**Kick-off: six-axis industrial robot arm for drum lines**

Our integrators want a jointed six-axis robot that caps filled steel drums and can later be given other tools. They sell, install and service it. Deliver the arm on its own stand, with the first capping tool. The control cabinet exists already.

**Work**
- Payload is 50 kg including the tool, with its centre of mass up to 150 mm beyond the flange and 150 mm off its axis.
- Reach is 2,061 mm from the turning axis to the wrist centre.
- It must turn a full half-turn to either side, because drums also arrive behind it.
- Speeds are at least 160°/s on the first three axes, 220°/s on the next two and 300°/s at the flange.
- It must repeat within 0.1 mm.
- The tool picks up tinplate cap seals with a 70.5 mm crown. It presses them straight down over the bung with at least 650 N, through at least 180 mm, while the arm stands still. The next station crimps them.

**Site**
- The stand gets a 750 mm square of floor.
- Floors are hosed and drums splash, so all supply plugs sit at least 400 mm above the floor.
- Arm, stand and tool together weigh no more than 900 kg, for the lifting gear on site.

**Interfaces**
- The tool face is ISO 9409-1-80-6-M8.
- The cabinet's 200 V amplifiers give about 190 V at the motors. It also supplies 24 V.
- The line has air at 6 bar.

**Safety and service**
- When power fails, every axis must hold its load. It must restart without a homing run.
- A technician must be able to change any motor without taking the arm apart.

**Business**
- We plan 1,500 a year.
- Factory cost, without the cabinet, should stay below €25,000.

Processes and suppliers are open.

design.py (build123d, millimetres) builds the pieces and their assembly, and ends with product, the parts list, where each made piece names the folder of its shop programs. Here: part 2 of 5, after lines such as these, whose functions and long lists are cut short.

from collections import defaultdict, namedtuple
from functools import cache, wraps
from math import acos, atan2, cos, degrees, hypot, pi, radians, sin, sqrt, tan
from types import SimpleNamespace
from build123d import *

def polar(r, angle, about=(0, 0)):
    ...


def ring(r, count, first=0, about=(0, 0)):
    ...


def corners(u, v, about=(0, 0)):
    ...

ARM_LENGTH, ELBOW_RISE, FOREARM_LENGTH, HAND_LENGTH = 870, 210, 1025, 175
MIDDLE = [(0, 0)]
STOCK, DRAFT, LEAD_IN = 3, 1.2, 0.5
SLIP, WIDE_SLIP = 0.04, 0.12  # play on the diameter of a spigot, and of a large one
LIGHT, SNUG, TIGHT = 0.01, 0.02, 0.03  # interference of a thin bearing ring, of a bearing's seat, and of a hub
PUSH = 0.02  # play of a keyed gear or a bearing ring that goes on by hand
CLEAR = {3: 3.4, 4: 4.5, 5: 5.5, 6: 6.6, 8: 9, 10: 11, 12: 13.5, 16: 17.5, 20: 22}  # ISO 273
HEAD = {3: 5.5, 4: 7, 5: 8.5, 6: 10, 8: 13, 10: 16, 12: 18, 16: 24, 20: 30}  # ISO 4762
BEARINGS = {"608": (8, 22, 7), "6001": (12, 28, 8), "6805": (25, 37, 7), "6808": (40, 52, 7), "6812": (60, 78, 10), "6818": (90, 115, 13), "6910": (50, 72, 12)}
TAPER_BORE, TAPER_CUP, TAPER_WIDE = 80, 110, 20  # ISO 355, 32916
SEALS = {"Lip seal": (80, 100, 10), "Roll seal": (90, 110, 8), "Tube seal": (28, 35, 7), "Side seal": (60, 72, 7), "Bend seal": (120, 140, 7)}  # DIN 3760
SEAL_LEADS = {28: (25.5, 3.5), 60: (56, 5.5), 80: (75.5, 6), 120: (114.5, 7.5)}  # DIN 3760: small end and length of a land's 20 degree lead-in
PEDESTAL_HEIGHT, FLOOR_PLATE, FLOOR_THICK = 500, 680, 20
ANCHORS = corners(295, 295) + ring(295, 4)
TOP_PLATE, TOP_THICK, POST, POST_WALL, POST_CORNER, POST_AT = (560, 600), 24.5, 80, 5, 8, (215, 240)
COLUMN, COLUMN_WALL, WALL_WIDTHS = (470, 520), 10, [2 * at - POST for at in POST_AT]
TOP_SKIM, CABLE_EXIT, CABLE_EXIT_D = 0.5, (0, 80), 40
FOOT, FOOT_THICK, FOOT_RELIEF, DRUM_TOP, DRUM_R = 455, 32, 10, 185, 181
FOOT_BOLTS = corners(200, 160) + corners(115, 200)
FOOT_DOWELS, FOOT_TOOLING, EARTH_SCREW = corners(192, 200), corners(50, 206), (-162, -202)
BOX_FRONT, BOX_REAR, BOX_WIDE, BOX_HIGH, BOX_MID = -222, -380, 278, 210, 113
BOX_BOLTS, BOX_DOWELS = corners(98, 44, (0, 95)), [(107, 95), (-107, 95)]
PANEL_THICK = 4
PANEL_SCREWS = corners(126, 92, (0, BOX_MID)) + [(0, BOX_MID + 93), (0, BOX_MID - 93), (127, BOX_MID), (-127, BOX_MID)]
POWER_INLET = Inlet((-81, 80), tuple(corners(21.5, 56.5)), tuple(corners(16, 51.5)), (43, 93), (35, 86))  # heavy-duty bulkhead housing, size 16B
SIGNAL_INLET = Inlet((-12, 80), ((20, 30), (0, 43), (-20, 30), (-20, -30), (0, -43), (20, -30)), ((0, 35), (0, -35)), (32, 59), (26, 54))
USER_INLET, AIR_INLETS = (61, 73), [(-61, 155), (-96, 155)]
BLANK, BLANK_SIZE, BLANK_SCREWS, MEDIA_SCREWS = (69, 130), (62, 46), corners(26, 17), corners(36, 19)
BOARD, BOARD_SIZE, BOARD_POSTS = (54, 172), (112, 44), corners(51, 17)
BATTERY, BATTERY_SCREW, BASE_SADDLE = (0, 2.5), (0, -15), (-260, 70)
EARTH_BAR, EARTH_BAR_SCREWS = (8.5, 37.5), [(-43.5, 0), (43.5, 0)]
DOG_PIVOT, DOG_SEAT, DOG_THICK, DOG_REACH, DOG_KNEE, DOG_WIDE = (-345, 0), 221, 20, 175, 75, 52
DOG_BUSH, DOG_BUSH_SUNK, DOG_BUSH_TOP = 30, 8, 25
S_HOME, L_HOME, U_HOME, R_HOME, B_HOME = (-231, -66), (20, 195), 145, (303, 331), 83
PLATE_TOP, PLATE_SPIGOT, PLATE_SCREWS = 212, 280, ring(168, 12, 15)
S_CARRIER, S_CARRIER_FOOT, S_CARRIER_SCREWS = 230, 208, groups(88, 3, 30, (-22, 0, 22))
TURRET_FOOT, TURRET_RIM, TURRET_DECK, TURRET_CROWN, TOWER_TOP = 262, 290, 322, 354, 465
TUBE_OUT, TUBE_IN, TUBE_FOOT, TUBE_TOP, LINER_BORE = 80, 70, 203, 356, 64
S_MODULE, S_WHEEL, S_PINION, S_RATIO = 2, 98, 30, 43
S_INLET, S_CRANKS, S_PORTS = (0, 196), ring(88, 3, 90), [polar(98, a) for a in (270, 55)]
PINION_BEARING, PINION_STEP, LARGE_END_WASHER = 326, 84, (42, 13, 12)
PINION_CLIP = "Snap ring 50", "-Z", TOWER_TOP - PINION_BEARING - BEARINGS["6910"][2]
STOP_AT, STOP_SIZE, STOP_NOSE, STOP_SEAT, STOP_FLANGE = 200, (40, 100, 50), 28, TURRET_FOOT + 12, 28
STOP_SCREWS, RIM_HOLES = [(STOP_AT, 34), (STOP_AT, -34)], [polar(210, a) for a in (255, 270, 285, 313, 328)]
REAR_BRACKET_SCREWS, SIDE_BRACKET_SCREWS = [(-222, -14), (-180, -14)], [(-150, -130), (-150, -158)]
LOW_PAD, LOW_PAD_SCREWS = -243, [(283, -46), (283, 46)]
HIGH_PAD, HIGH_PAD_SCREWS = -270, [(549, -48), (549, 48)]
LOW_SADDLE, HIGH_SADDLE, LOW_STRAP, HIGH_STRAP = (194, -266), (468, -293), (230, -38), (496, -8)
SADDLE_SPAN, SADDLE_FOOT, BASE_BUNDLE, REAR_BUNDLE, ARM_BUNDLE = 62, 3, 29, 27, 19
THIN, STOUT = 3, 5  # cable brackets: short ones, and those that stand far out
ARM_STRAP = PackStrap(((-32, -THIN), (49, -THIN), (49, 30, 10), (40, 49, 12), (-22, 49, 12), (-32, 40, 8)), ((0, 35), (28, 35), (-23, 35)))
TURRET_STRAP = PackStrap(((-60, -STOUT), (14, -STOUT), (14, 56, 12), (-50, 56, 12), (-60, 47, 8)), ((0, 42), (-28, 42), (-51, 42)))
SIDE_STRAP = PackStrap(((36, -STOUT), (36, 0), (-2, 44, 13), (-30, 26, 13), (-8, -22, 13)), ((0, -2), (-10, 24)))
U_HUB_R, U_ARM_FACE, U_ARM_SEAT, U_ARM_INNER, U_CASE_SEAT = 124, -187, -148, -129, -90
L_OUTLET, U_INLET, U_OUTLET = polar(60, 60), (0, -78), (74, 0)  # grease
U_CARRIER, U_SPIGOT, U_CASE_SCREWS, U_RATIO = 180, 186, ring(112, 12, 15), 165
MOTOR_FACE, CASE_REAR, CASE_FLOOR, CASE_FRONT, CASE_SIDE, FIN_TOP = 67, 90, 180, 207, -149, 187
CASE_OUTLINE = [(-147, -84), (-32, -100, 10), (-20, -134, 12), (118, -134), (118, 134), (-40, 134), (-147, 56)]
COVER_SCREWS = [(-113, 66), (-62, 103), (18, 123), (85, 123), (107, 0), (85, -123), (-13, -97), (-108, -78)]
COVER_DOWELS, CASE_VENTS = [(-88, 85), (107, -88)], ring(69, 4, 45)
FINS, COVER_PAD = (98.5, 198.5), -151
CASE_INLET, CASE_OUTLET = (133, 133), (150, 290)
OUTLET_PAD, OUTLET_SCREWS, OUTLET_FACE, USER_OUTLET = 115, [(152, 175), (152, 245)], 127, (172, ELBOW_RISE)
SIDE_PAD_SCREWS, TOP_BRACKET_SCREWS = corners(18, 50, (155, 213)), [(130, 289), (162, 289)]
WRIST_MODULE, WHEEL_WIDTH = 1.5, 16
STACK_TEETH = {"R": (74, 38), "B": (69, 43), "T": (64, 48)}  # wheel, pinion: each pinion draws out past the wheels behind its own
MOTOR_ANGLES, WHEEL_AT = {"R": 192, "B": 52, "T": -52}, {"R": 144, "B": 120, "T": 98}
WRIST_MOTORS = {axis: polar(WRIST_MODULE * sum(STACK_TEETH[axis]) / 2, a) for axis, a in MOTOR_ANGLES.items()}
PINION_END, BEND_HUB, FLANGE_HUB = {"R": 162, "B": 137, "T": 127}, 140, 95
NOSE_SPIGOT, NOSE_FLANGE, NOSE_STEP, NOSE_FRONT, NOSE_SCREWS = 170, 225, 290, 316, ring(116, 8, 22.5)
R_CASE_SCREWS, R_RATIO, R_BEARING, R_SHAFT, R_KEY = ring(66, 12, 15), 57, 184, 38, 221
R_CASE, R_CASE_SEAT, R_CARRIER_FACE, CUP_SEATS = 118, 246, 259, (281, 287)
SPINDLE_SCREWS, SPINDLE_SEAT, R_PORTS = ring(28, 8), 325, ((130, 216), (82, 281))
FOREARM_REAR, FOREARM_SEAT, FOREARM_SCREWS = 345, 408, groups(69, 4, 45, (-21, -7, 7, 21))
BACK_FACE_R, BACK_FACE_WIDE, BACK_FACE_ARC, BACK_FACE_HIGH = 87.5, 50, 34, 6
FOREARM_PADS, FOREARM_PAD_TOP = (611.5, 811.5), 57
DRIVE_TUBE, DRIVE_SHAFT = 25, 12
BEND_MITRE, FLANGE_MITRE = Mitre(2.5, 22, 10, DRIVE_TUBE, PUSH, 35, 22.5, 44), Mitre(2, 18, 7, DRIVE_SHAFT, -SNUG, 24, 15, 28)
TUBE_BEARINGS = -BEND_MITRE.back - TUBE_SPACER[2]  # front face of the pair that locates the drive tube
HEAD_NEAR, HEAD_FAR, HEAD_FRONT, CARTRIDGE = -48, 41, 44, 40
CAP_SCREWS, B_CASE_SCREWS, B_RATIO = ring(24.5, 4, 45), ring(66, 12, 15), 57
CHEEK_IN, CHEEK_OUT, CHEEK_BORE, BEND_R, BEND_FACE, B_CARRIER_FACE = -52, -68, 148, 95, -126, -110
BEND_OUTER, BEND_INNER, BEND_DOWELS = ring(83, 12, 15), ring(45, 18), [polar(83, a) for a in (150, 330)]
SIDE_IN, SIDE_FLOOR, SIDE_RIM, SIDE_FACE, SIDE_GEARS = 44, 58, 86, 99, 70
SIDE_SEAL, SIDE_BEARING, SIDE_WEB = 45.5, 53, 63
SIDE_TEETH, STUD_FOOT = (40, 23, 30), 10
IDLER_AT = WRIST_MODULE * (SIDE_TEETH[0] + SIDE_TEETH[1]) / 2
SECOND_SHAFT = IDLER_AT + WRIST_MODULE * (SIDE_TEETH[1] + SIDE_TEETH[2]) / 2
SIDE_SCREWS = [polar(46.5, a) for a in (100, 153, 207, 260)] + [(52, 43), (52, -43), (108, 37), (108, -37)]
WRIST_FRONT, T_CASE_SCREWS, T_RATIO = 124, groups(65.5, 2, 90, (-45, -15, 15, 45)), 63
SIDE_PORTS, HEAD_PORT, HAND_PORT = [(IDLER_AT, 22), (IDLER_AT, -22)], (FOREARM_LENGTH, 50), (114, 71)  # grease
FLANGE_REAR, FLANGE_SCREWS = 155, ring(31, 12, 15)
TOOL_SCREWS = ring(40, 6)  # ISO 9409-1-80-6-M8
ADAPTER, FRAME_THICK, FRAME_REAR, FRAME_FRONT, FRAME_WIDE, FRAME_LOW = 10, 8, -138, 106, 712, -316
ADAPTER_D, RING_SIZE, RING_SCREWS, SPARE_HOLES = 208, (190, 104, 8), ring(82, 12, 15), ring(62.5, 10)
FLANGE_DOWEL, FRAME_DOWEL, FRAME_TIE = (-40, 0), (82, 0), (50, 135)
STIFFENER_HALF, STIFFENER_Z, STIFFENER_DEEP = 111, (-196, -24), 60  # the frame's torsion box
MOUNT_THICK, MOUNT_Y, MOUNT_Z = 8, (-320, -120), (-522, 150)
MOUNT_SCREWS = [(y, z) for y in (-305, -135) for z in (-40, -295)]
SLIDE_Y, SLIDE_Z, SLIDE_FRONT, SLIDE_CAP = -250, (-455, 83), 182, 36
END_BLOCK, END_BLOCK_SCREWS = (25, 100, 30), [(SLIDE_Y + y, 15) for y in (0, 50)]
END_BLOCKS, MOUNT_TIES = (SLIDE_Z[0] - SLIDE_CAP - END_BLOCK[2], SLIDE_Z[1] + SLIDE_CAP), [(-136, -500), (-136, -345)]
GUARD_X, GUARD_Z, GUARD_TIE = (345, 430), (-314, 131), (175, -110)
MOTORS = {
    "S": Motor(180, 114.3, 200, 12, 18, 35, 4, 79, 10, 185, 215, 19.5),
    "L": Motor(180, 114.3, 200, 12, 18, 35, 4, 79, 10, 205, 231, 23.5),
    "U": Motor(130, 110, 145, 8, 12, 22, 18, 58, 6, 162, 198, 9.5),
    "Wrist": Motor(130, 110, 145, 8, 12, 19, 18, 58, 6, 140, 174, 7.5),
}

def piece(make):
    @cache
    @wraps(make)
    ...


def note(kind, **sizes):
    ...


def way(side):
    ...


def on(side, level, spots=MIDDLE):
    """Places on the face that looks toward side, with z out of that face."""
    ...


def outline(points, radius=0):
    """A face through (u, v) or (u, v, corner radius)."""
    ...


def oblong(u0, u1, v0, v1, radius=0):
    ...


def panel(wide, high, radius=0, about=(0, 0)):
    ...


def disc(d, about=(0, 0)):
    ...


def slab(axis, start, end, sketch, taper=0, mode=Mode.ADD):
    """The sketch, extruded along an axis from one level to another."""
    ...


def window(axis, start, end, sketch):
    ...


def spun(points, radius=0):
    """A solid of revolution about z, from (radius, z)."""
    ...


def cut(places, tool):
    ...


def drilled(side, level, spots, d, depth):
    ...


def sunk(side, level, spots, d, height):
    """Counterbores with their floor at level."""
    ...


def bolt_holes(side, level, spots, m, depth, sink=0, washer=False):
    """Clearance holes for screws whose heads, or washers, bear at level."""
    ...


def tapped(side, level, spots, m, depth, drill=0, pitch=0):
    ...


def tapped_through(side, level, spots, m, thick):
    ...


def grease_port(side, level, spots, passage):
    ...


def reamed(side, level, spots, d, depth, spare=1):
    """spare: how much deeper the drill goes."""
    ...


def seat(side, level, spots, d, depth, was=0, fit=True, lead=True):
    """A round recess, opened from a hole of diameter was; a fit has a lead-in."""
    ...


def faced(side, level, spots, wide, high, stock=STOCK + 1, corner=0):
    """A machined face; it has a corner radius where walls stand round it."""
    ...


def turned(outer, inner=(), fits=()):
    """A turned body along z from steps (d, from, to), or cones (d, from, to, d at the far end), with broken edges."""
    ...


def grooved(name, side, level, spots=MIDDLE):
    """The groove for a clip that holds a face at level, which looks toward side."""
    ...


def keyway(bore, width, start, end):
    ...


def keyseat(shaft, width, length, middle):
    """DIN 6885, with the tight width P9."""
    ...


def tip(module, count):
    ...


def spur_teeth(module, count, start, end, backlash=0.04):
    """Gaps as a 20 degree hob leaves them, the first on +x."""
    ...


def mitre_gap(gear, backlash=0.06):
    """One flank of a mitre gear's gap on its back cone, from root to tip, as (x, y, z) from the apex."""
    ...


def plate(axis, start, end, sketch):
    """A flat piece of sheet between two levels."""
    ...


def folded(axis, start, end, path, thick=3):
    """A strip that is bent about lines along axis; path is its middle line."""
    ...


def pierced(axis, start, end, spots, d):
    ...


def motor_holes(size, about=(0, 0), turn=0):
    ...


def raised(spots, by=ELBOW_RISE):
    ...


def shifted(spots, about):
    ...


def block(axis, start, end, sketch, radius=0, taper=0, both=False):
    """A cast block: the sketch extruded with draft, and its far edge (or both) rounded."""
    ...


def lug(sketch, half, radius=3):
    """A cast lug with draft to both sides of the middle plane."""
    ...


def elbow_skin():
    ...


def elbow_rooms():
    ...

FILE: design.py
@piece
def make_elbow_housing():
    axis = raised(MIDDLE)
    with BuildPart() as housing:
        add(elbow_skin())
        add(elbow_rooms(), mode=Mode.SUBTRACT)
        window("X", CASE_REAR - STOCK, CASE_REAR, outline([(-160, 100), (-38, 100), (-38, 70), (130, 70), (130, 350), (-160, 350)]))
        tapped("-X", CASE_REAR, raised(COVER_SCREWS), 8, 18)
        reamed("-X", CASE_REAR, raised(COVER_DOWELS), 6, 11)
        faced("+X", CASE_FRONT, axis, 266, 266)
        seat("+X", CASE_FRONT, axis, NOSE_SPIGOT, 6, 38)
        seat("+X", CASE_FRONT - 6, axis, 52 + LIGHT, CASE_FRONT - 6 - R_BEARING, 38)
        seat("+X", R_BEARING, axis, 49, R_BEARING - CASE_FLOOR + 1, 38, False)
        grooved("Snap ring 52", "+X", R_BEARING + 7, axis)
        tapped("+X", CASE_FRONT, raised(NOSE_SCREWS), 10, 20)
        drilled("+X", CASE_FRONT - 6, raised(CASE_VENTS), 8, CASE_FRONT - 5 - CASE_FLOOR)  # they keep grease pressure off the bearing, and take the fixture's screws
        seat("-Y", U_CASE_SEAT - STOCK, MIDDLE, 2 * U_HUB_R + 4, STOCK, 170, False)
        seat("-Y", U_CASE_SEAT, MIDDLE, U_SPIGOT, 13, 170)
        tapped("-Y", U_CASE_SEAT, U_CASE_SCREWS, 10, 25)
        faced("-Y", CASE_SIDE, [(151, 210)], 74, 190)
        tapped("-Y", CASE_SIDE, SIDE_PAD_SCREWS + TOP_BRACKET_SCREWS, 8, 15)
        grease_port("-Y", CASE_SIDE, [CASE_INLET], 75)
        faced("+Y", 0, MIDDLE, 144, 144, corner=20)
        seat("+Y", 0, MIDDLE, MOTORS["U"].pilot, 6, 82)
        tapped("+Y", 0, motor_holes("U"), 8, 20)
        grease_port("+Y", -42, [U_INLET], 16)
        reamed("-Y", -62, [(0, -U_HOME)], 8, 27)
        faced("+Y", OUTLET_PAD, [(145, 228)], 50, 160, corner=10)
        tapped("+Y", OUTLET_PAD, OUTLET_SCREWS, 6, 12)
        grease_port("+Y", OUTLET_PAD, [CASE_OUTLET], 20)
        faced("+Z", ELBOW_RISE + FIN_TOP, [(x, -20) for x in FINS], 20, 250)
        tapped("+Z", ELBOW_RISE + FIN_TOP, [(x, y) for x in FINS for y in (-50, 50)], 8, 16)
    return housing.part


@cache
def gear_cover_skin():
    with BuildPart() as skin:
        add(block("X", CASE_REAR + 2, MOTOR_FACE - 2, outline(CASE_OUTLINE, 20), taper=DRAFT))
        add(block("X", CASE_REAR + 2, MOTOR_FACE - 2, oblong(COVER_PAD, -135, -28, 26, 3), taper=DRAFT))
        cut(on("-X", CASE_REAR + 2, WRIST_MOTORS.values()), Solid.make_cone(41, 43, 28))
    return skin.part


@piece
def make_gear_cover():
    with BuildPart() as cover:
        add(gear_cover_skin())
        faced("+X", CASE_REAR, [(-16, 0)], 274, 272, STOCK)
        faced("-X", MOTOR_FACE, [(-16, 0)], 274, 272, STOCK)
        seat("-X", MOTOR_FACE, list(WRIST_MOTORS.values()), MOTORS["Wrist"].pilot, 6, 82)
        tapped("-X", MOTOR_FACE, [s for at in WRIST_MOTORS.values() for s in motor_holes("Wrist", at)], 8, 16)
        drilled("+X", CASE_REAR + 2, COVER_SCREWS, CLEAR[8], CASE_REAR - MOTOR_FACE + 5)
        for half in (COVER_SCREWS[::2], COVER_SCREWS[1::2]):
            sunk("-X", MOTOR_FACE + 9, half, HEAD[8] + 1.5, 9 + STOCK)
        reamed("+X", CASE_REAR, COVER_DOWELS, 6, 11)
        tapped("-Y", COVER_PAD, [((MOTOR_FACE + CASE_REAR) / 2, z) for z in (15, -17)], 6, 9)
    return cover.part


@piece
def make_roll_housing():
    rear, front = CUP_SEATS
    with BuildPart() as nose:
        turned([(NOSE_SPIGOT - WIDE_SLIP, CASE_FRONT - 5, CASE_FRONT), (260, CASE_FRONT, NOSE_FLANGE), (204, NOSE_FLANGE, 272, 164), (164, 272, NOSE_STEP), (160, NOSE_STEP, NOSE_FRONT)],
               [(148, CASE_FRONT - 5, R_CASE_SEAT), (R_CASE, R_CASE_SEAT, rear - 18), (TAPER_CUP - 2 * TIGHT, rear - 18, rear), (102, rear, front), (TAPER_CUP - 2 * TIGHT, front, NOSE_FRONT)])
        bolt_holes("-Z", CASE_FRONT, NOSE_SCREWS, 10, NOSE_FLANGE - CASE_FRONT)
        tapped("-Z", R_CASE_SEAT, R_CASE_SCREWS, 6, 15)
        for r, level in R_PORTS:
            grease_port("+X", r, [(0, level)], 13)
            drilled("+X", r - 13, [(0, level)], 6, 46 if level < R_CASE_SEAT else 20)
        reamed("+X", 80, [(0, R_HOME[0])], 6, 10, 0)
    return nose.part


@piece
def make_roll_spindle():
    journal, land, shoulder, end = TAPER_BORE + LIGHT, SEALS["Roll seal"][0], CUP_SEATS[1] + TAPER_WIDE, FOREARM_REAR + 4
    with BuildPart() as spindle:
        turned([(journal, R_CARRIER_FACE, shoulder), (land, shoulder, NOSE_FRONT + 1), (160, NOSE_FRONT + 1, FOREARM_REAR), (100 - SLIP, FOREARM_REAR, end)],
               [(40, R_CARRIER_FACE, R_CARRIER_FACE + 4), (31, R_CARRIER_FACE + 4, end - 7.5), (SEALS["Tube seal"][1], end - 7.5, end)], fits=[journal, land, 100 - SLIP])
        bolt_holes("+Z", SPINDLE_SEAT, SPINDLE_SCREWS, 10, SPINDLE_SEAT - R_CARRIER_FACE, end - SPINDLE_SEAT)
        tapped("+Z", FOREARM_REAR, FOREARM_SCREWS, 6, 18)
        reamed("+X", 80, [(0, R_HOME[1])], 6, 10, 0)
    return spindle.part


def forearm_pad(at):
    return Solid.make_loft([(Pos(at, 0, z) * panel(w, h, 6)).outer_wire() for z, w, h in ((28, 96, 76), (FOREARM_PAD_TOP + 2, 18, 68))], True)


def pad_threads(at):
    faced("+Z", FOREARM_PAD_TOP, [(at, 0)], 30, 74)
    tapped("+Z", FOREARM_PAD_TOP, [(at, y) for y in (-25, 25)], 8, 16)


@cache
def forearm_skin():
    x, along = FOREARM_LENGTH, on("+X", 0)[0]
    tube = [(0, FOREARM_REAR - 5), (78, FOREARM_REAR - 5), (78, 409, 3), (61, 412, 2), (50, 540, 300), (50, 878, 60), (38, 920, 60), (38, x), (0, x)]
    with BuildPart() as skin:
        add(along * spun(tube) & lug(oblong(FOREARM_REAR - 4, x + 5, -90, 90), 90, 0))
        cone = along * spun([(0, 360), (80, 360), (80, 412, 40), (46, 574), (0, 574)])
        add(cone & (lug(oblong(366, 600, -19, 19, 4), 90, 0) + lug(oblong(366, 600, -90, 90, 4), 17, 0)))
        for at in FOREARM_PADS:
            add(forearm_pad(at))
        add(Solid.make_loft([(on("+X", at, [(y, 0)])[0] * disc(d)).outer_wire() for at, y, d in ((x - 105, 0, 70), (x - 48, -5, 85), (x - 20, -5, 85))], True))  # the neck flares into the head
        head = on("+Y", 0, [(x, 0)])[0] * Rot(0, 0, 90) * spun([(0, -55), (73, -55), (73, -36, 2), (50, -33, 2), (50, 50), (0, 50)])
        roofs = [(HEAD_NEAR - 2, 75), (HEAD_NEAR - 3.6, 0), (HEAD_NEAR - 2, -75), (HEAD_FAR + 2, -75), (HEAD_FAR + 3.6, 0), (HEAD_FAR + 2, 75)]
        add(head & block("X", x - 80, x + 80, outline(roofs)))
        add(along * spun([(0, x + 10), (29.5, x + 10), (29.5, x + 51), (0, x + 51.7)]))
    return skin.part


@cache
def forearm_room():
    x = FOREARM_LENGTH
    with BuildPart() as room:
        add(on("+X", 0)[0] * spun([(0, 290), (44, 290), (44, 420, 100), (40, 545, 100), (40, 870, 60), (28, 915, 60), (28, 933, 8), (16, 946), (16, x), (0, x)]))
        add(block("Y", -100, 31, disc(84, (x, 0)), 3) & block("Y", -110, 40, oblong(x - 50, x + 33, -50, 50)))
    return room.part


def back_face(angle):
    """What a disc cutter clears behind the flange, for four screw heads."""
    with BuildSketch() as sketch:
        SlotArc(Edge.make_circle(BACK_FACE_R, start_angle=angle - BACK_FACE_ARC / 2, end_angle=angle + BACK_FACE_ARC / 2), BACK_FACE_WIDE)
    return sketch.face()


@piece
def make_forearm():
    x = FOREARM_LENGTH
    head = [(x, 0)]
    with BuildPart() as forearm:
        add(forearm_skin())
        add(forearm_room(), mode=Mode.SUBTRACT)
        faced("-X", FOREARM_REAR, MIDDLE, 160, 160, 8)
        seat("-X", FOREARM_REAR, MIDDLE, 100, 5, 86)
        drilled("-X", FOREARM_REAR, FOREARM_SCREWS, CLEAR[6], FOREARM_SEAT - FOREARM_REAR + 1)
        for angle in (45, 135, 225, 315):
            window("X", FOREARM_SEAT, FOREARM_SEAT + BACK_FACE_HIGH, back_face(angle))
        faced("+X", x + HEAD_FRONT, [(9, 0)], 79, 84, 8, 10)
        seat("+X", x + HEAD_FRONT, MIDDLE, CARTRIDGE, HEAD_FRONT + 42)
        seat("+X", x - 42, MIDDLE, 37 + LIGHT, 14 - 42 - TUBE_BEARINGS)
        grooved("Snap ring 37", "+X", x + TUBE_BEARINGS)
        seat("+X", x + TUBE_BEARINGS - 14, MIDDLE, SEALS["Tube seal"][1], 10)
        tapped("+X", x + HEAD_FRONT, CAP_SCREWS, 4, 8)
        faced("-Y", HEAD_NEAR, head, 152, 152, 5, 10)
        seat("-Y", HEAD_NEAR, head, 100, 5, 64)
        tapped_through("-Y", HEAD_NEAR, shifted(B_CASE_SCREWS, (x, 0)), 5, 15)
        reamed("-Y", -41, [(x - B_HOME, 0)], 6, 11)
        faced("+Y", HEAD_FAR, head, 108, 108, 5, 10)
        seat("+Y", HEAD_FAR, head, CARTRIDGE, 11)
        tapped_through("+Y", HEAD_FAR, shifted(CAP_SCREWS, (x, 0)), 4, 10)
        for at in FOREARM_PADS:
            pad_threads(at)
        for side in ("+Z", "-Z"):
            grease_port(side, way(side).Z * HEAD_PORT[1], [(HEAD_PORT[0], 0)], 12)
    return forearm.part


def side_case_outline():
    with BuildSketch() as sketch:
        Circle(52)
        add(outline([(0, -52), (WRIST_FRONT - 1, -52, 26), (WRIST_FRONT - 1, 52, 26), (0, 52)]))
    return sketch.face()


def side_room_outline():
    slant = degrees(acos(10.5 / SECOND_SHAFT))
    rear, front = polar(41, slant), polar(30.5, slant, (SECOND_SHAFT, 0))
    with BuildSketch() as sketch:
        with BuildLine():
            mirror(Line(rear, front), Plane.XZ)
            ThreePointArc(rear, (-41, 0), (rear[0], -rear[1]))
            ThreePointArc(front, (SECOND_SHAFT + 30.5, 0), (front[0], -front[1]))
        make_face()
    return sketch.face()


@cache
def wrist_skin():
    with BuildPart() as skin:
        slab("Y", CHEEK_IN, CHEEK_OUT - 1, disc(2 * BEND_R))
        slab("Y", CHEEK_IN, CHEEK_OUT - 1, outline([polar(BEND_R - 1, -72), (120, -58, 14), (120, 58, 14), polar(BEND_R - 1, 72)]))
        add(block("Y", SIDE_RIM + 1, SIDE_IN, side_case_outline(), 4))
        add(block("Y", -60, 60, oblong(100, 121, -50, 50, 8)))
        add(block("X", WRIST_FRONT + 1, 104, disc(142), 5))
        add(block("Y", 50, -26, outline([(SECOND_SHAFT - 27, -27, 26), (110, -33), (110, 33), (SECOND_SHAFT - 27, 27, 26)]), 5))
    return skin.part


@cache
def wrist_rooms():
    with BuildPart() as gears:
        add(block("Y", 140, SIDE_WEB, side_room_outline()))
        slab("Y", SIDE_IN, 70, disc(68))
    return gears.part, block("Y", CHEEK_IN, -120, disc(CHEEK_BORE - 3))

@piece
def make_wrist_body():
    second = [(SECOND_SHAFT, 0)]
    with BuildPart() as wrist:
        add(wrist_skin())
        add(wrist_rooms(), mode=Mode.SUBTRACT)
        faced("-Y", CHEEK_OUT, [(16, 0)], 226, 194)
        seat("-Y", CHEEK_OUT, MIDDLE, CHEEK_BORE, 17, CHEEK_BORE - 4)
        tapped_through("-Y", CHEEK_OUT, BEND_OUTER, 6, 16)
        reamed("-Y", CHEEK_OUT, BEND_DOWELS, 6, 11)
        reamed("-Y", CHEEK_OUT, [(-B_HOME, 0)], 6, 17)
        faced("+Y", SIDE_RIM, [(36, 0)], 180, 108, 2)
        seat("+Y", SIDE_WEB, MIDDLE, 78 - LIGHT, SIDE_WEB - SIDE_BEARING, 66)
        seat("+Y", SIDE_BEARING, MIDDLE, SEALS["Side seal"][1], SIDE_BEARING - SIDE_SEAL, 66)
        seat("+Y", SIDE_WEB, second, 59, SIDE_WEB - SIDE_FLOOR, fit=False)
        seat("+Y", SIDE_FLOOR, second, CARTRIDGE, SIDE_FLOOR)
        tapped("+Y", SIDE_FLOOR, shifted(CAP_SCREWS, second[0]), 4, 9)
        sunk("+Y", SIDE_FLOOR, [(IDLER_AT, 0)], 13, SIDE_WEB - SIDE_FLOOR)
        reamed("+Y", SIDE_FLOOR, [(IDLER_AT, 0)], STUD_FOOT, 15)
        tapped("+Y", SIDE_RIM, SIDE_SCREWS, 4, 10)
        faced("+X", WRIST_FRONT, MIDDLE, 146, 146, 2)
        seat("+X", WRIST_FRONT, MIDDLE, 90, 4)
        seat("+X", WRIST_FRONT - 4, MIDDLE, 42, WRIST_FRONT - 4 - SECOND_SHAFT, fit=False)
        tapped("+X", WRIST_FRONT, T_CASE_SCREWS, 5, 12)
        for side in ("+Z", "-Z"):
            grease_port(side, way(side).Z * HAND_PORT[1], [(HAND_PORT[0], 0)], 52)
    return wrist.part


# ---------------------------------------------------------------- turned and milled pieces


@piece
def make_carrier_plate():
    with BuildPart() as carrier:
        turned([(PLATE_SPIGOT - WIDE_SLIP, DRUM_TOP - 5, DRUM_TOP), (2 * DRUM_R, DRUM_TOP, PLATE_TOP)],
               [(96, DRUM_TOP - 5, 196, TUBE_IN), (TUBE_IN, 196, TUBE_FOOT), (104, TUBE_FOOT, S_CARRIER_FOOT), (S_CARRIER, S_CARRIER_FOOT, PLATE_TOP)])
        bolt_holes("+Z", PLATE_TOP, PLATE_SCREWS, 12, PLATE_TOP - DRUM_TOP)
        tapped_through("+Z", S_CARRIER_FOOT, S_CARRIER_SCREWS, 16, 28)
        grease_port("+Y", DRUM_R, [S_INLET], DRUM_R - S_CRANKS[0][1] + 4)
        drilled("+Z", S_CARRIER_FOOT, S_CRANKS[:1], 8, S_CARRIER_FOOT - S_INLET[1])
    return carrier.part


@piece
def make_cable_tube():
    small, lead = SEAL_LEADS[TUBE_OUT]
    with BuildPart() as tube:
        turned([(104 + 2 * TIGHT, TUBE_FOOT, S_CARRIER_FOOT), (TUBE_OUT, S_CARRIER_FOOT, TUBE_TOP - lead), (TUBE_OUT, TUBE_TOP - lead, TUBE_TOP, small)],
               [(TUBE_IN, TUBE_FOOT, TUBE_TOP)], fits=[TUBE_OUT])
    return tube.part


@piece
def make_tube_liner():  # its flared mouths keep the lines off the steel
    foot, grip, top, loose, tight = TUBE_FOOT - 11, TUBE_TOP - 60, TUBE_TOP + 8, TUBE_IN - 0.5, TUBE_IN + 0.08
    with BuildPart() as liner:
        turned([(loose, foot, grip - 3), (loose, grip - 3, grip, tight), (tight, grip, TUBE_TOP), (75, TUBE_TOP, top)],
               [(67, foot, foot + 6, LINER_BORE), (LINER_BORE, foot + 6, top - 14), (LINER_BORE, top - 14, top - 5, 67), (67, top - 5, top, 72)])
    return liner.part


@piece
def make_centre_gear():
    with BuildPart() as gear:
        turned([(tip(S_MODULE, S_WHEEL), 302, 320)], [(100 - TIGHT, 302, 320)], fits=[100 - TIGHT])
        keyway(100, 10, 302, 320)
        spur_teeth(S_MODULE, S_WHEEL, 302, 320)
    return gear.part


@piece
def make_turning_pinion():
    motor, (bore, _, wide), shoulder = MOTORS["S"], BEARINGS["6910"], TOWER_TOP - PINION_BEARING
    journal = shoulder - wide - 4
    with BuildPart() as gear:
        turned([(bore - 0.5, motor.shoulder, journal - 2), (bore - 0.5, journal - 2, journal, bore + LIGHT), (bore + LIGHT, journal, shoulder),
                (54, shoulder, 143), (tip(S_MODULE, S_PINION), 143, 165)], [(motor.shaft, motor.shoulder, PINION_STEP), (43, PINION_STEP, 165)], fits=[motor.shaft, bore + LIGHT])
        grooved(*PINION_CLIP)
        keyway(motor.shaft, motor.key, motor.shoulder, PINION_STEP)
        spur_teeth(S_MODULE, S_PINION, 143, 165)
    return gear.part


@piece
def make_wrist_pinion(axis):
    motor, end, count = MOTORS["Wrist"], PINION_END[axis] - MOTOR_FACE, STACK_TEETH[axis][1]
    first = WHEEL_AT[axis] - MOTOR_FACE - 1
    last = end if end - first < 20 else first + WHEEL_WIDTH + 2
    with BuildPart() as gear:
        turned([(36, motor.shoulder, first), (tip(WRIST_MODULE, count), first, last)] + [(36, last, end)] * (last < end),
               [(motor.shaft, motor.shoulder, end)], fits=[motor.shaft])
        keyway(motor.shaft, motor.key, motor.shoulder, end)
        spur_teeth(WRIST_MODULE, count, first, last)
    return gear.part


@piece
def make_roll_wheel():
    rear, front, count, end = WHEEL_AT["R"], WHEEL_AT["R"] + WHEEL_WIDTH, STACK_TEETH["R"][0], R_KEY + 14
    with BuildPart() as gear:
        turned([(tip(WRIST_MODULE, count), rear, front), (43, front, R_BEARING), (40 + LIGHT, R_BEARING, R_BEARING + 12), (R_SHAFT - PUSH, R_BEARING + 12, end)],
               [(32 - SNUG, rear, rear + 13), (27, rear + 13, end)], fits=[40 + LIGHT, R_SHAFT - PUSH, 32 - SNUG])
        grooved("Snap ring 40", "+Z", R_BEARING + 7)
        keyseat(R_SHAFT, 6, 20, R_KEY)
        spur_teeth(WRIST_MODULE, count, rear, front)
    return gear.part


def keyed_gear(count, teeth, hub, bore, fit=PUSH, pullers=()):
    """A spur gear over the levels teeth, with a hub (d, from, to) beside them."""
    steps = sorted([(tip(WRIST_MODULE, count), *teeth), hub], key=lambda s: s[1])
    start, end = steps[0][1], steps[1][2]
    with BuildPart() as gear:
        turned(steps, [(bore + fit, start, end)], fits=[bore + fit])
        keyway(bore, 4, start, end)
        if pullers:
            tapped_through("+Z", teeth[1], pullers, 4, teeth[1] - teeth[0])
        spur_teeth(WRIST_MODULE, count, *teeth)
    return gear.part


@piece
def make_bend_wheel():
    front = WHEEL_AT["B"] + WHEEL_WIDTH
    return keyed_gear(STACK_TEETH["B"][0], (WHEEL_AT["B"], front), (40, front, BEND_HUB), DRIVE_TUBE)


@piece
def make_flange_wheel():
    rear = WHEEL_AT["T"]
    return keyed_gear(STACK_TEETH["T"][0], (rear, rear + WHEEL_WIDTH), (24, FLANGE_HUB, rear), DRIVE_SHAFT)


@piece
def make_side_gear(count):
    return keyed_gear(count, (SIDE_GEARS, SIDE_GEARS + 10), (24, SIDE_GEARS - 4, SIDE_GEARS), DRIVE_SHAFT, -SNUG, ring(15, 2, 90))


@piece
def make_idler():
    bore = 22 - SNUG / 2
    with BuildPart() as gear:
        turned([(tip(WRIST_MODULE, SIDE_TEETH[1]), SIDE_GEARS, SIDE_GEARS + 10)], [(bore, SIDE_GEARS, SIDE_GEARS + 8), (19, SIDE_GEARS + 8, SIDE_GEARS + 10)], fits=[bore])
        spur_teeth(WRIST_MODULE, SIDE_TEETH[1], SIDE_GEARS, SIDE_GEARS + 10)
    return gear.part


@piece
def make_idler_stud():
    with BuildPart() as stud:
        turned([(STUD_FOOT + TIGHT, SIDE_FLOOR - 13, SIDE_FLOOR), (12, SIDE_FLOOR, SIDE_GEARS + 1), (8, SIDE_GEARS + 1, SIDE_RIM - 1)])
    return stud.part


@piece
def make_idler_retainer():  # the side cover keeps it, and so stud, bearing and idler, in place
    with BuildPart() as retainer:
        turned([(12, SIDE_GEARS + 8, SIDE_GEARS + 10.5), (26, SIDE_GEARS + 10.5, SIDE_RIM - 0.4)], [(8.2, SIDE_GEARS + 8, SIDE_RIM - 0.4)])
    return retainer.part


@piece
def make_mitre(gear):
    r, rise = gear.module * gear.teeth / 2, gear.module / sqrt(2)
    inner = 1 - gear.face / (r * sqrt(2))
    heel, toe, back = (r + rise, r - rise), ((r + rise) * inner, (r - rise) * inner), r + 1.7 * rise
    dish, bore = toe[0] - 0.4 - (gear.front - toe[1]), gear.bore + gear.fit
    flank = mitre_gap(gear)
    section = flank + [Vector(p.X, -p.Y, p.Z) for p in flank[::-1]]
    with BuildPart() as mitre:
        turned([(2 * toe[0], toe[1], heel[1], 2 * heel[0]), (2 * heel[0], heel[1], back, 2 * (2 * r - back)), (gear.hub, back, gear.back)],
               [(2 * toe[0] - 0.8, toe[1], gear.front, 2 * dish), (bore, gear.front, gear.back)], fits=[bore])
        keyway(gear.bore, 4, gear.front, gear.back)
        note("mitre", gear=tuple(gear))
        gap = Solid.make_loft([Wire.make_polygon([p * (2 * r * f / (p.X + p.Z)) for p in section]) for f in (inner - 0.06, 1.05)], True)
        cut([Rot(0, 0, 360 * k / gear.teeth) for k in range(gear.teeth)], gap)
    return mitre.part


# Every wrist gear stands between clips, or between a clip and a spacer. The long hubs slide onto their keys, which bear under 95 MPa at peak.
# The six short hubs of axis T are pressed on (R6 on h6): the loosest grips with 17 N m, against 10.9 at peak, so no reversal reaches a key.
TUBE_BORE, TUBE_ENDS = 15.4, (WHEEL_AT["B"] - 3.5, FOREARM_LENGTH - BEND_MITRE.front + 3.5)
TUBE_KEYS = (16, WHEEL_AT["B"] + 10), (16, FOREARM_LENGTH - 33)
TUBE_CLIPS = [("Snap ring 25", "-Z", WHEEL_AT["B"]), ("Snap ring 25", "+Z", BEND_HUB),
              ("Snap ring 25", "-Z", FOREARM_LENGTH + TUBE_BEARINGS - 14), ("Snap ring 25", "+Z", FOREARM_LENGTH - BEND_MITRE.front)]
SHAFT_ENDS = FLANGE_HUB - 3, FOREARM_LENGTH + 41
SHAFT_KEYS = (16, FLANGE_HUB + 9.5), (12, FOREARM_LENGTH + 22)
SHAFT_CLIPS = [("Circlip 12", "-Z", FLANGE_HUB), ("Circlip 12", "+Z", WHEEL_AT["T"] + WHEEL_WIDTH),
               ("Circlip 12", "-Z", FOREARM_LENGTH + FLANGE_MITRE.front), ("Circlip 12", "+Z", FOREARM_LENGTH + 38)]
CROSS_KEYS = (12, 22), (12, SIDE_GEARS + 3)
CROSS_CLIPS = [("Circlip 12", "-Z", FLANGE_MITRE.front), ("Circlip 12", "+Z", SIDE_GEARS + 10)]
B_INPUT_CLIP, T_INPUT_CLIP = ("Snap ring 25", "-Z", BEND_MITRE.front), ("Circlip 12", "-Z", SECOND_SHAFT + FLANGE_MITRE.front)
# Needle cups at the tube's rear end and here steady the inner shaft: the pair whirls at 3650 rpm, and runs at up to 2375 and 2835.
STEADY_SEAT = 826, 838
# The seals run on sleeves, so that keyseat and grooves pass 1.5 under their lips.
SEAL_SLEEVES, SLEEVE_LENGTH = (FOREARM_REAR - 11, FOREARM_LENGTH - 78.5), 16


@piece
def make_drive_tube():  # hollow shafting, sold hardened and ground to h6
    (rear, front), cup = TUBE_ENDS, 16 - LIGHT  # N6 for HK1210
    with BuildPart() as tube:
        turned([(DRIVE_TUBE, rear, front)], [(cup, rear, rear + 11), (TUBE_BORE, rear + 11, STEADY_SEAT[0]), (cup, *STEADY_SEAT), (16.25, STEADY_SEAT[1], front)])
        for length, middle in TUBE_KEYS:
            keyseat(DRIVE_TUBE, 4, length, middle)
        for clip in TUBE_CLIPS:
            grooved(*clip)
    return tube.part


@piece
def make_seal_sleeve():  # shrunk on
    land, bore = SEALS["Tube seal"][0], DRIVE_TUBE - SNUG
    small, lead = SEAL_LEADS[land]
    with BuildPart() as sleeve:
        turned([(small, 0, lead, land), (land, lead, SLEEVE_LENGTH)], [(bore, 0, SLEEVE_LENGTH)], fits=[land, bore])
    return sleeve.part


@piece
def make_inner_shaft():
    with BuildPart() as shaft:
        turned([(DRIVE_SHAFT, *SHAFT_ENDS)])
        for length, middle in SHAFT_KEYS:
            keyseat(DRIVE_SHAFT, 4, length, middle)
        for clip in SHAFT_CLIPS:
            grooved(*clip)
    return shaft.part


@piece
def make_cross_shaft():
    with BuildPart() as shaft:
        turned([(DRIVE_SHAFT, FLANGE_MITRE.front - 3, SIDE_GEARS + 13)])
        tapped("+Z", SIDE_GEARS + 13, MIDDLE, 4, 8)  # a screw draws the warmed side gear on, with no load on the bearings
        for length, middle in CROSS_KEYS:
            keyseat(DRIVE_SHAFT, 4, length, middle)
        for clip in CROSS_CLIPS:
            grooved(*clip)
    return shaft.part


@piece
def make_ring(outer, inner, thick, stock=0):  # spacers and end washers
    with BuildPart() as washer:
        plate("Z", 0, thick + stock, disc(outer))
        window("Z", 0, thick + stock, disc(inner))
        if stock:
            faced("+Z", thick, MIDDLE, outer + 2, outer + 2, stock)
    return washer.part


@piece
def make_cartridge(shoulder, d, sealed=False):
    flange = [(d, shoulder, 64)]
    if sealed:
        small, lead = SEAL_LEADS[round(d)]
        flange = [(small, shoulder, shoulder + lead, d), (d, shoulder + lead, 64)]
    with BuildPart() as cartridge:
        turned([(CARTRIDGE - SLIP, 30, shoulder), *flange], [(28 - SNUG, 30, 38), (24, 38, 56), (28 - SNUG, 56, 64)], fits=[d] * sealed)
        bolt_holes("+Z", 64, CAP_SCREWS, 4, 64 - shoulder)
    return cartridge.part


@piece
def make_front_cap():
    with BuildPart() as cap:
        turned([(CARTRIDGE - SLIP, 30, HEAD_FRONT), (58, HEAD_FRONT, HEAD_FRONT + 4)], [(28 + PUSH, 30, 38), (24, 38, 42.5), (0, 42.5, HEAD_FRONT + 4)])
        bolt_holes("+Z", HEAD_FRONT + 4, CAP_SCREWS, 4, 4)
    return cap.part


@piece
def make_bend_cover():
    rim, face, carrier = -CHEEK_OUT, -BEND_FACE, -B_CARRIER_FACE
    with BuildPart() as cover:
        turned([(CHEEK_BORE - WIDE_SLIP, rim - 4, rim), (2 * BEND_R, rim, 100), (2 * BEND_R, 100, 106, 182), (182, 106, face, 118)],
               [(SEALS["Bend seal"][1], rim - 4, rim + 3.5), (128, rim + 3.5, carrier - 4), (104, carrier - 4, carrier), (74, carrier, carrier + 2), (0, carrier + 2, face)])
        bolt_holes("+Z", rim + 30, BEND_OUTER, 6, 30, 20)
        bolt_holes("+Z", carrier + 10, BEND_INNER, 5, 10, 6)
        sunk("+Z", rim + 24, BEND_DOWELS + [(-B_HOME, 0)], 14, 26)
        reamed("+Z", rim + 24, BEND_DOWELS + [(-B_HOME, 0)], 6, 25)
        tapped_through("+Z", face, MIDDLE, 6, face - carrier - 2)
    return cover.part


@cache
def side_cover_skin():
    with BuildPart() as skin:
        add(block("Y", SIDE_RIM - STOCK, SIDE_FACE, side_case_outline(), taper=DRAFT))
        chamfer(skin.faces().sort_by(Axis.Y)[-1].edges(), 6)
    return skin.part


@piece
def make_side_cover():
    with BuildPart() as cover:
        add(side_cover_skin())
        faced("-Y", SIDE_RIM, [(36, 0)], 180, 108, STOCK)
        bolt_holes("+Y", SIDE_RIM + 8, SIDE_SCREWS, 4, 8, 5)
        grease_port("+Y", SIDE_FACE, SIDE_PORTS, 14)
    return cover.part


@piece
def make_tool_flange():
    with BuildPart() as flange:
        turned([(40 - SLIP, FLANGE_REAR - 2.5, FLANGE_REAR), (100, FLANGE_REAR, HAND_LENGTH)], [(0, FLANGE_REAR - 2.5, HAND_LENGTH - 6), (50, HAND_LENGTH - 6, HAND_LENGTH)])
        tapped("+Z", HAND_LENGTH, TOOL_SCREWS, 8, 14)
        reamed("+Z", HAND_LENGTH, [(0, 42)], 6, 10)
        reamed("+Z", HAND_LENGTH, [(0, -40)], 8, 14)
        tapped("-Z", FLANGE_REAR, FLANGE_SCREWS, 6, 12)
    return flange.part


@piece
def make_stop_block():
    """Three walls of its pocket take the blow, which the bending dog limits to 120 kN."""
    deep, long, high = STOP_SIZE
    with BuildPart() as stop:
        slab("Z", STOP_SEAT - high, STOP_SEAT, panel(deep, long - SLIP, 0, (STOP_AT, 0)))
        faced("-Z", STOP_SEAT - STOP_FLANGE, [(STOP_AT, side * (STOP_NOSE / 2 + 25)) for side in (1, -1)], 60, 50, high - STOP_FLANGE, 10)
        bolt_holes("-Z", STOP_SEAT - 14, STOP_SCREWS, 16, 14, STOP_FLANGE - 14)
    return stop.part


@piece
def make_dog_bush():
    """Sunk in the box's roof, it takes the 90 kN at the dog's pivot off the screw."""
    with BuildPart() as bush:
        turned([(DOG_BUSH - SLIP, -DOG_BUSH_SUNK, DOG_THICK + 1), (38, DOG_THICK + 1, DOG_BUSH_TOP)], [(CLEAR[16], -DOG_BUSH_SUNK, DOG_BUSH_TOP)])
    return bush.part


# ---------------------------------------------------------------- plates and brackets


@piece
def make_stop_dog():
    """Its knee lands on a lug, and the block strikes 50 further out. It bears the drive's peak at 40% of its yield;
    an overrun at top speed (3 kJ, stretched out, with the rotor) bends it 30 degrees in 11 degrees of S, and it is then renewed."""
    flank = [(-28, 28, 26), (DOG_KNEE, DOG_WIDE / 2, 40), (DOG_REACH, 10, 8)]
    with BuildPart() as dog:
        plate("Z", 0, DOG_THICK, outline(flank + [(x, -y, r) for x, y, r in flank[::-1]]))
        pierced("Z", 0, DOG_THICK, MIDDLE, DOG_BUSH + 0.5)
    return dog.part


@piece
def make_floor_plate():
    with BuildPart() as floor:
        plate("Z", 0, FLOOR_THICK, panel(FLOOR_PLATE, FLOOR_PLATE, 35))
        window("Z", 0, FLOOR_THICK, panel(WALL_WIDTHS[0] - 20, WALL_WIDTHS[1] - 20, 40))
        pierced("Z", 0, FLOOR_THICK, ANCHORS + corners(*POST_AT), CLEAR[20])  # those under the posts vent them in welding
    return floor.part


@piece
def make_pedestal_wall(wide, *exits):
    with BuildPart() as wall:
        plate("Y", 0, COLUMN_WALL, oblong(-wide / 2, wide / 2, FLOOR_THICK, PEDESTAL_HEIGHT - TOP_THICK))
        pierced("Y", 0, COLUMN_WALL, exits, CABLE_EXIT_D)
    return wall.part


@piece
def make_pedestal_post():
    top, bore = PEDESTAL_HEIGHT - TOP_THICK, POST - 2 * POST_WALL
    with BuildPart() as post:
        slab("Z", FLOOR_THICK, top, panel(POST, POST, POST_CORNER))
        window("Z", FLOOR_THICK, top, panel(bore, bore, POST_CORNER - POST_WALL))
    return post.part


@piece
def make_pedestal_top():
    with BuildPart() as top:
        plate("Z", -TOP_THICK, TOP_SKIM, panel(*TOP_PLATE, 35))
        window("Z", -TOP_THICK, TOP_SKIM, disc(200))
        faced("+Z", 0, MIDDLE, TOP_PLATE[0] + 2, TOP_PLATE[1] + 2, TOP_SKIM)
        tapped_through("+Z", 0, FOOT_BOLTS, 20, TOP_THICK)
        reamed("+Z", 0, FOOT_DOWELS[::2], 12, 16, 0)
    return top.part


def panel_screws():
    return [s for inlet in (POWER_INLET, SIGNAL_INLET) for s in shifted(inlet.screws, inlet.at)]


@piece
def make_connector_plate():
    outside = BOX_REAR - PANEL_THICK
    with BuildPart() as cover:
        plate("X", outside, BOX_REAR, panel(BOX_WIDE - 4, BOX_HIGH - 4, 9, (0, BOX_MID)))
        pierced("X", outside, BOX_REAR, PANEL_SCREWS, CLEAR[6])
        for inlet in (POWER_INLET, SIGNAL_INLET):
            window("X", outside, BOX_REAR, panel(*inlet.window, 2, inlet.at))
        for size in ((56, 22), (40, 38)):  # the backup cell comes out here
            window("X", outside, BOX_REAR, panel(*size, 2, BLANK))
        pierced("X", outside, BOX_REAR, shifted(EARTH_BAR_SCREWS, EARTH_BAR), CLEAR[5])
        pierced("X", outside, BOX_REAR, [USER_INLET], 25.5)
        pierced("X", outside, BOX_REAR, AIR_INLETS, 14.5)
        tapped_through("-X", outside, panel_screws() + shifted(BLANK_SCREWS + MEDIA_SCREWS, BLANK), 4, PANEL_THICK)
        tapped_through("-X", outside, shifted(BOARD_POSTS, BOARD) + corners(14, 14, USER_INLET), 3, PANEL_THICK)
    return cover.part


@piece
def make_blanking_plate():
    """It is also the hatch that carries the backup cell."""
    with BuildPart() as blank:
        plate("Z", -PANEL_THICK, 0, panel(*BLANK_SIZE, 4))
        drilled("+Z", 0, BLANK_SCREWS, CLEAR[4], PANEL_THICK + 1)
        tapped_through("+Z", 0, shifted([BATTERY_SCREW], BATTERY), 4, PANEL_THICK)
    return blank.part


@piece
def make_type_plate():
    with BuildPart() as label:
        plate("Z", 0, 1, panel(84, 100, 4))
    return label.part


@piece
def make_warning_plate():
    """It says to secure the joint before the motor's screws are loosened, since the brake leaves with the motor."""
    with BuildPart() as label:
        plate("Z", 0, 1, panel(26, 50, 2))
    return label.part


@piece
def make_backup_board():
    with BuildPart() as board:
        slab("Z", 0, 1.6, panel(*BOARD_SIZE))
        pierced("Z", 0, 1.6, BOARD_POSTS, 3.2)
    return board.part


def saddle_screws(spot, across=(0, 1)):
    return [(spot[0] + s * across[0] * SADDLE_SPAN / 2, spot[1] + s * across[1] * SADDLE_SPAN / 2) for s in (1, -1)]


def stud_holes(side, level, spots, thick=THIN):
    drilled(side, level, spots, 5, thick + 1)


def tie_slots(axis, start, end, spots, wide=5):
    for spot in spots:
        window(axis, start, end, panel(12, wide, 1, spot))


REAR_SADDLE, SIDE_SADDLE, ELBOW_SADDLE, ELBOW_SADDLE_TURN, ELBOW_BRACKET_TURN = (-190, 440), (-107, 384), (134, 172), -38, 32
REAR_STRAP, REAR_SLOPE, EDGE_STRAP, EDGE_SLOPE, SHIELD_STRAP, SHIELD_WEB, SHIELD_LIP = (-230, 458), 20, (-166, 414), 26, (112, 217), 182, 25
GAITER_FOOT, GAITER_TILT, GAITER_WAY = (-4, -4, 366), 33, ((0, 0, 0), (14, -11, 54), (-44, -23, 117))
GAITER_D, GAITER_FOLDS, GAITER_WALL, GAITER_GRIP = (84, 90), 8, 2, 0.3
FINGER, FINGER_TOP = (102, 140), 396  # keeps the lines inboard of the lower arm when the elbow folds back
REAR_FACE, SIDE_BRACKET_FACE, SHIELD_FACE = 10.5, -306.5, -341.5  # where the saddles sit
MOUTH_TIE, FOOT_TIE = 383, (-150, -276)


def strap_slots(start, end, spot, strap, slope=0):
    (left, _), (right, _) = strap.loop[:2]
    for across in (left - 2.5, right + 2.5):
        window("Y", start, end, Pos(*spot) * Rot(0, 0, slope) * panel(12, 5, 1, (0, across)))


@piece
def make_base_bracket():
    x, z = BASE_SADDLE
    with BuildPart() as bracket:
        folded("Y", -112, 112, [(BOX_FRONT - 15.5, 36), (BOX_FRONT - 15.5, z - 1.5), (x - 14, z - 1.5)])
        slab("X", x - 20, BOX_FRONT, outline([(-111, 36, 10), (111, 36, 10), (111, 63, 4), (62, 63), (62, 80), (-62, 80), (-62, 63), (-111, 63, 4)], 1), mode=Mode.INTERSECT)
        pierced("X", BOX_FRONT - 17, BOX_FRONT - 14, BOX_BOLTS[2:], CLEAR[16])
        stud_holes("+Z", z, saddle_screws((x, 0)))
    return bracket.part


@piece
def make_turret_rear_bracket():
    with BuildPart() as bracket:
        y, z = REAR_FACE + STOUT / 2, TURRET_DECK + STOUT / 2
        folded("X", -250, 12, [(-32, z), (y, z), (y, 510)], STOUT)
        # a finger over the cable tube, from which the harness hangs on the axis
        window("Y", -40, 20, oblong(-166, 30, 300, MOUTH_TIE - 13, 5))
        window("Y", -40, 20, oblong(-124, 30, MOUTH_TIE + 13, 520, 5))
        window("Y", -40, 20, panel(5, 12, 1, (-14, MOUTH_TIE)))
        pierced("Z", TURRET_DECK, TURRET_DECK + STOUT, REAR_BRACKET_SCREWS, CLEAR[8])
        strap_slots(REAR_FACE, REAR_FACE + STOUT, REAR_STRAP, TURRET_STRAP, REAR_SLOPE)
        stud_holes("-Y", REAR_FACE, saddle_screws(REAR_SADDLE), STOUT)
    return bracket.part


@piece
def make_turret_side_bracket():
    shape = [(-199, 350), (-199, 379), (-160, 384), (-120, 420), (-96, 424), (-68, 372), (-96, 342), (-125, 342), (-125, 300), (-175, 300), (-175, 350)]
    with BuildPart() as bracket:
        y, z = SIDE_BRACKET_FACE - STOUT / 2, TURRET_DECK + STOUT / 2
        folded("X", -205, -65, [(-116, z), (y, z), (y, 430)], STOUT)
        slab("Y", -320, -110, outline(shape, 3), mode=Mode.INTERSECT)
        pierced("Z", TURRET_DECK, TURRET_DECK + STOUT, SIDE_BRACKET_SCREWS, CLEAR[8])
        pierced("Y", -315, -305, [(-188, 364), (-160, 362), (-88, 366)], 6)
        window("Y", -315, -305, Pos(*EDGE_STRAP) * Rot(0, 0, EDGE_SLOPE) * panel(12, 5, 1, (0, -SIDE_STRAP.loop[0][0] - 2.5)))
        tie_slots("Z", TURRET_DECK, TURRET_DECK + STOUT, shifted([(0, -8), (0, 8)], FOOT_TIE))
        stud_holes("+Y", SIDE_BRACKET_FACE, saddle_screws(SIDE_SADDLE), STOUT)
    return bracket.part


@piece
def make_arm_low_bracket():
    x, y = LOW_SADDLE
    with BuildPart() as bracket:
        folded("Z", -82, 82, [(298, LOW_PAD - 1.5), (266, LOW_PAD - 1.5), (246, y + 1.5), (102, y + 1.5)])
        pierced("Y", LOW_PAD, LOW_PAD - 3, LOW_PAD_SCREWS, CLEAR[6])
        strap_slots(y, y + THIN, LOW_STRAP, ARM_STRAP)
        stud_holes("-Y", y, saddle_screws((x, 0)))
    return bracket.part


@piece
def make_arm_high_bracket():
    x, y = HIGH_SADDLE
    with BuildPart() as bracket:
        folded("Z", -82, 82, [(648, y + 13.5), (634, y + 1.5), (586, y + 1.5), (566, HIGH_PAD - 1.5), (532, HIGH_PAD - 1.5), (512, y + 1.5), (437, y + 1.5)])
        pierced("Y", HIGH_PAD, HIGH_PAD - 3, HIGH_PAD_SCREWS, CLEAR[6])
        pierced("Y", y, y + 3, [(at, z) for at in (490, 616) for z in (-66, 66)], 5)
        strap_slots(y, y + THIN, HIGH_STRAP, ARM_STRAP)
        stud_holes("-Y", y, saddle_screws((x, 0)))
    return bracket.part


def in_bracket(spots):
    return [polar(hypot(*s), degrees(atan2(s[1], s[0])) + ELBOW_BRACKET_TURN) for s in spots]

@piece
def make_elbow_bracket():
    foot = in_bracket([(184, 232), (184, 274), (124, 274), (124, 151), (186, 151)]) + [(90, 228), (200, 228), (200, 288)]
    foot += [(FINGER[1], 288), (FINGER[0] + 12, FINGER_TOP, 5), (FINGER[0], FINGER_TOP, 5), (FINGER[0], 288), (60, 288)]
    shield = [(200, 305), (150, 305), (130, 285), (130, 228), (117, 218), (96, 188), (96, 176), (141, 131), (200, 131)]
    with BuildPart() as bracket:
        near, far = CASE_SIDE - STOUT / 2, SHIELD_FACE - STOUT / 2
        folded("Z", 125, FINGER_TOP + 1, [(-50, near), (SHIELD_WEB, near), (SHIELD_WEB, far), (90, far)], STOUT)
        add(block("Y", -140, -200, outline(foot, 2)) + block("Y", -200, -350, outline(shield, 2)), mode=Mode.INTERSECT)
        window("X", 160, 200, oblong(SHIELD_FACE + SHIELD_LIP, -180, 120, 228, 4))  # the web runs out in a lip down the shield's edge
        pierced("Y", CASE_SIDE, CASE_SIDE - STOUT, in_bracket(SIDE_PAD_SCREWS), CLEAR[8])
        pierced("Y", -350, -340, [(155, z) for z in (242, 268)], 6)
        stud_holes("-Y", SHIELD_FACE - STOUT, saddle_screws(ELBOW_SADDLE, polar(1, ELBOW_SADDLE_TURN)), STOUT)
    return bracket.part


@piece
def make_elbow_top_bracket():
    with BuildPart() as bracket:
        y = CASE_SIDE - STOUT / 2
        folded("X", 112, 184, [(y, 277), (y, 312), (-70, 361), (144, 361)], STOUT)
        pierced("Y", CASE_SIDE, CASE_SIDE - STOUT, TOP_BRACKET_SCREWS, CLEAR[8])
        for spot in ((165, -35), (165, 75)):
            window("Z", 355, 365, panel(5, 12, 1, spot))
        tie_slots("Z", 355, 365, [(144, 126)])
    return bracket.part


@piece
def make_outlet_bracket():
    x, y = OUTLET_FACE - PANEL_THICK / 2, OUTLET_PAD + PANEL_THICK / 2
    with BuildPart() as bracket:
        folded("Z", ELBOW_RISE - 55, ELBOW_RISE + 55, [(165, y), (x, y), (x, 210)], PANEL_THICK)
        slab("X", 100, 180, oblong(90, 205, ELBOW_RISE - 54, ELBOW_RISE + 54, 8), mode=Mode.INTERSECT)
        pierced("Y", OUTLET_PAD, OUTLET_PAD + PANEL_THICK, OUTLET_SCREWS, CLEAR[6])
        pierced("X", OUTLET_FACE - PANEL_THICK, OUTLET_FACE, [USER_OUTLET], 25.5)
        tapped_through("-X", OUTLET_FACE - PANEL_THICK, corners(14, 14, USER_OUTLET), 3, PANEL_THICK)
    return bracket.part


# ---------------------------------------------------------------- sealing tool


@piece
def make_tool_adapter():
    with BuildPart() as adapter:
        turned([(50 - SLIP, -ADAPTER - 5, -ADAPTER), (ADAPTER_D, -ADAPTER, 0), (50 - SLIP, 0, 5)], [(25, -ADAPTER - 5, 5)])
        bolt_holes("+Z", 0, ring(40, 6, 90), 8, ADAPTER)
        reamed("+Z", 0, [FLANGE_DOWEL, FRAME_DOWEL], 8, ADAPTER + 1)
        tapped_through("+Z", 0, RING_SCREWS, 8, ADAPTER)
    return adapter.part


@piece
def make_frame_top():
    under = -ADAPTER - FRAME_THICK
    with BuildPart() as top:
        plate("Z", under, -ADAPTER, oblong(FRAME_REAR, FRAME_FRONT, -FRAME_WIDE / 2, FRAME_WIDE / 2, 2))
        for y in (-235, 235):
            window("Z", under, -ADAPTER, panel(160, 130, 8, (-8, y)))
        tie_slots("Z", under, -ADAPTER, shifted([(0, -12), (0, 12)], FRAME_TIE), FRAME_THICK)
        pierced("Z", under, -ADAPTER, MIDDLE, 50.4)
        pierced("Z", under, -ADAPTER, ring(40, 6, 90) + SPARE_HOLES + RING_SCREWS, CLEAR[8])
        pierced("Z", under, -ADAPTER, [(x, side * y) for x, y in ((-108, 62), (-108, 114), (-50, 100), (80, 125)) for side in (1, -1)], CLEAR[8])
        reamed("+Z", -ADAPTER, [FLANGE_DOWEL, FRAME_DOWEL], 8, FRAME_THICK + 1)
    return top.part


@piece
def make_frame_ring():
    outer, inner, thick = RING_SIZE
    with BuildPart() as clamp:
        plate("Z", -thick, 0, disc(outer))
        window("Z", -thick, 0, disc(inner))
        pierced("Z", -thick, 0, SPARE_HOLES + RING_SCREWS + [FRAME_DOWEL], CLEAR[8])
    return clamp.part


@piece
def make_frame_stiffener():  # with its end, the guard and the back it is a closed box: the head gives 0.8 sideways under the cylinder's 754 N
    (low, high), front = STIFFENER_Z, FRAME_FRONT + STIFFENER_DEEP
    with BuildPart() as stiffener:
        folded("Y", -STIFFENER_HALF, STIFFENER_HALF, [(FRAME_FRONT, low), (front, low), (front, high), (FRAME_FRONT, high)])
    return stiffener.part


@piece
def make_stiffener_end():
    (low, high), front = STIFFENER_Z, FRAME_FRONT + STIFFENER_DEEP + 4
    with BuildPart() as cap:
        plate("Y", -THIN / 2, THIN / 2, outline([(FRAME_FRONT, low - 4), (front, low - 4, 7), (front, high + 4, 7), (FRAME_FRONT, high + 4)]))
    return cap.part


@piece
def make_hose_guard():
    """It closes the stiffener's near end, and stands ahead of the cylinder and its hoses as a fender."""
    (low, high), (rear, front), (foot, top), inner = STIFFENER_Z, GUARD_X, GUARD_Z, -STIFFENER_HALF
    stem = [(rear, high + 4, 10), (FRAME_FRONT, high + 4), (FRAME_FRONT, low - 4), (rear, low - 4, 10)]
    with BuildPart() as guard:
        plate("Y", inner - STOUT, inner, outline(stem + [(rear, foot, 4), (front, foot, 4), (front, top, 4), (rear, top, 4)]))
        for opening in (oblong(rear + 30, front - 18, 44, 99, 3), oblong(rear + 30, front - 18, -44, 8, 3), oblong(rear + 16, rear + 25, -297, -134, 4),
                        oblong(rear - 115, rear - 25, low + 35, high - 35, 8), *(panel(6, 12, 2, (rear + 9, top - 14 - 60 * k)) for k in range(4))):
            window("Y", inner - STOUT, inner, opening)
        pierced("Y", inner - STOUT, inner, shifted([(-7, 0), (7, 0)], GUARD_TIE), 6)
    return guard.part


@piece
def make_frame_back():
    rear = FRAME_FRONT - FRAME_THICK
    with BuildPart() as back:
        plate("X", rear, FRAME_FRONT, oblong(-FRAME_WIDE / 2, FRAME_WIDE / 2, FRAME_LOW, -ADAPTER - FRAME_THICK, 2))
        for y in (-220, 220):
            window("X", rear, FRAME_FRONT, panel(140, 220, 8, (y, -168)))
        pierced("X", rear, FRAME_FRONT, MOUNT_SCREWS + [(y, z) for y in (-80, 80) for z in range(-58, -291, -58)], CLEAR[8])
    return back.part


@piece
def make_frame_gusset():
    top, front = -ADAPTER - FRAME_THICK, FRAME_FRONT - FRAME_THICK
    with BuildPart() as gusset:
        plate("Y", -3, 3, outline([(FRAME_REAR + 2, top), (FRAME_REAR + 2, top - 8), (front - 14, FRAME_LOW + 12), (front, FRAME_LOW + 12), (front, top)]))
        window("Y", -3, 3, outline([(-58, -62), (58, -62), (58, -200)], 4))
    return gusset.part


def end_block_screws():
    return [spot for z in END_BLOCKS for spot in shifted(END_BLOCK_SCREWS, (0, z))]


@piece
def make_end_block():
    deep, long, high = END_BLOCK
    rear = FRAME_FRONT + MOUNT_THICK
    with BuildPart() as stop:
        slab("Z", 0, high, oblong(rear, rear + deep, SLIDE_Y - 30, SLIDE_Y - 30 + long))
        tapped("-X", rear, END_BLOCK_SCREWS, 8, 15)
    return stop.part
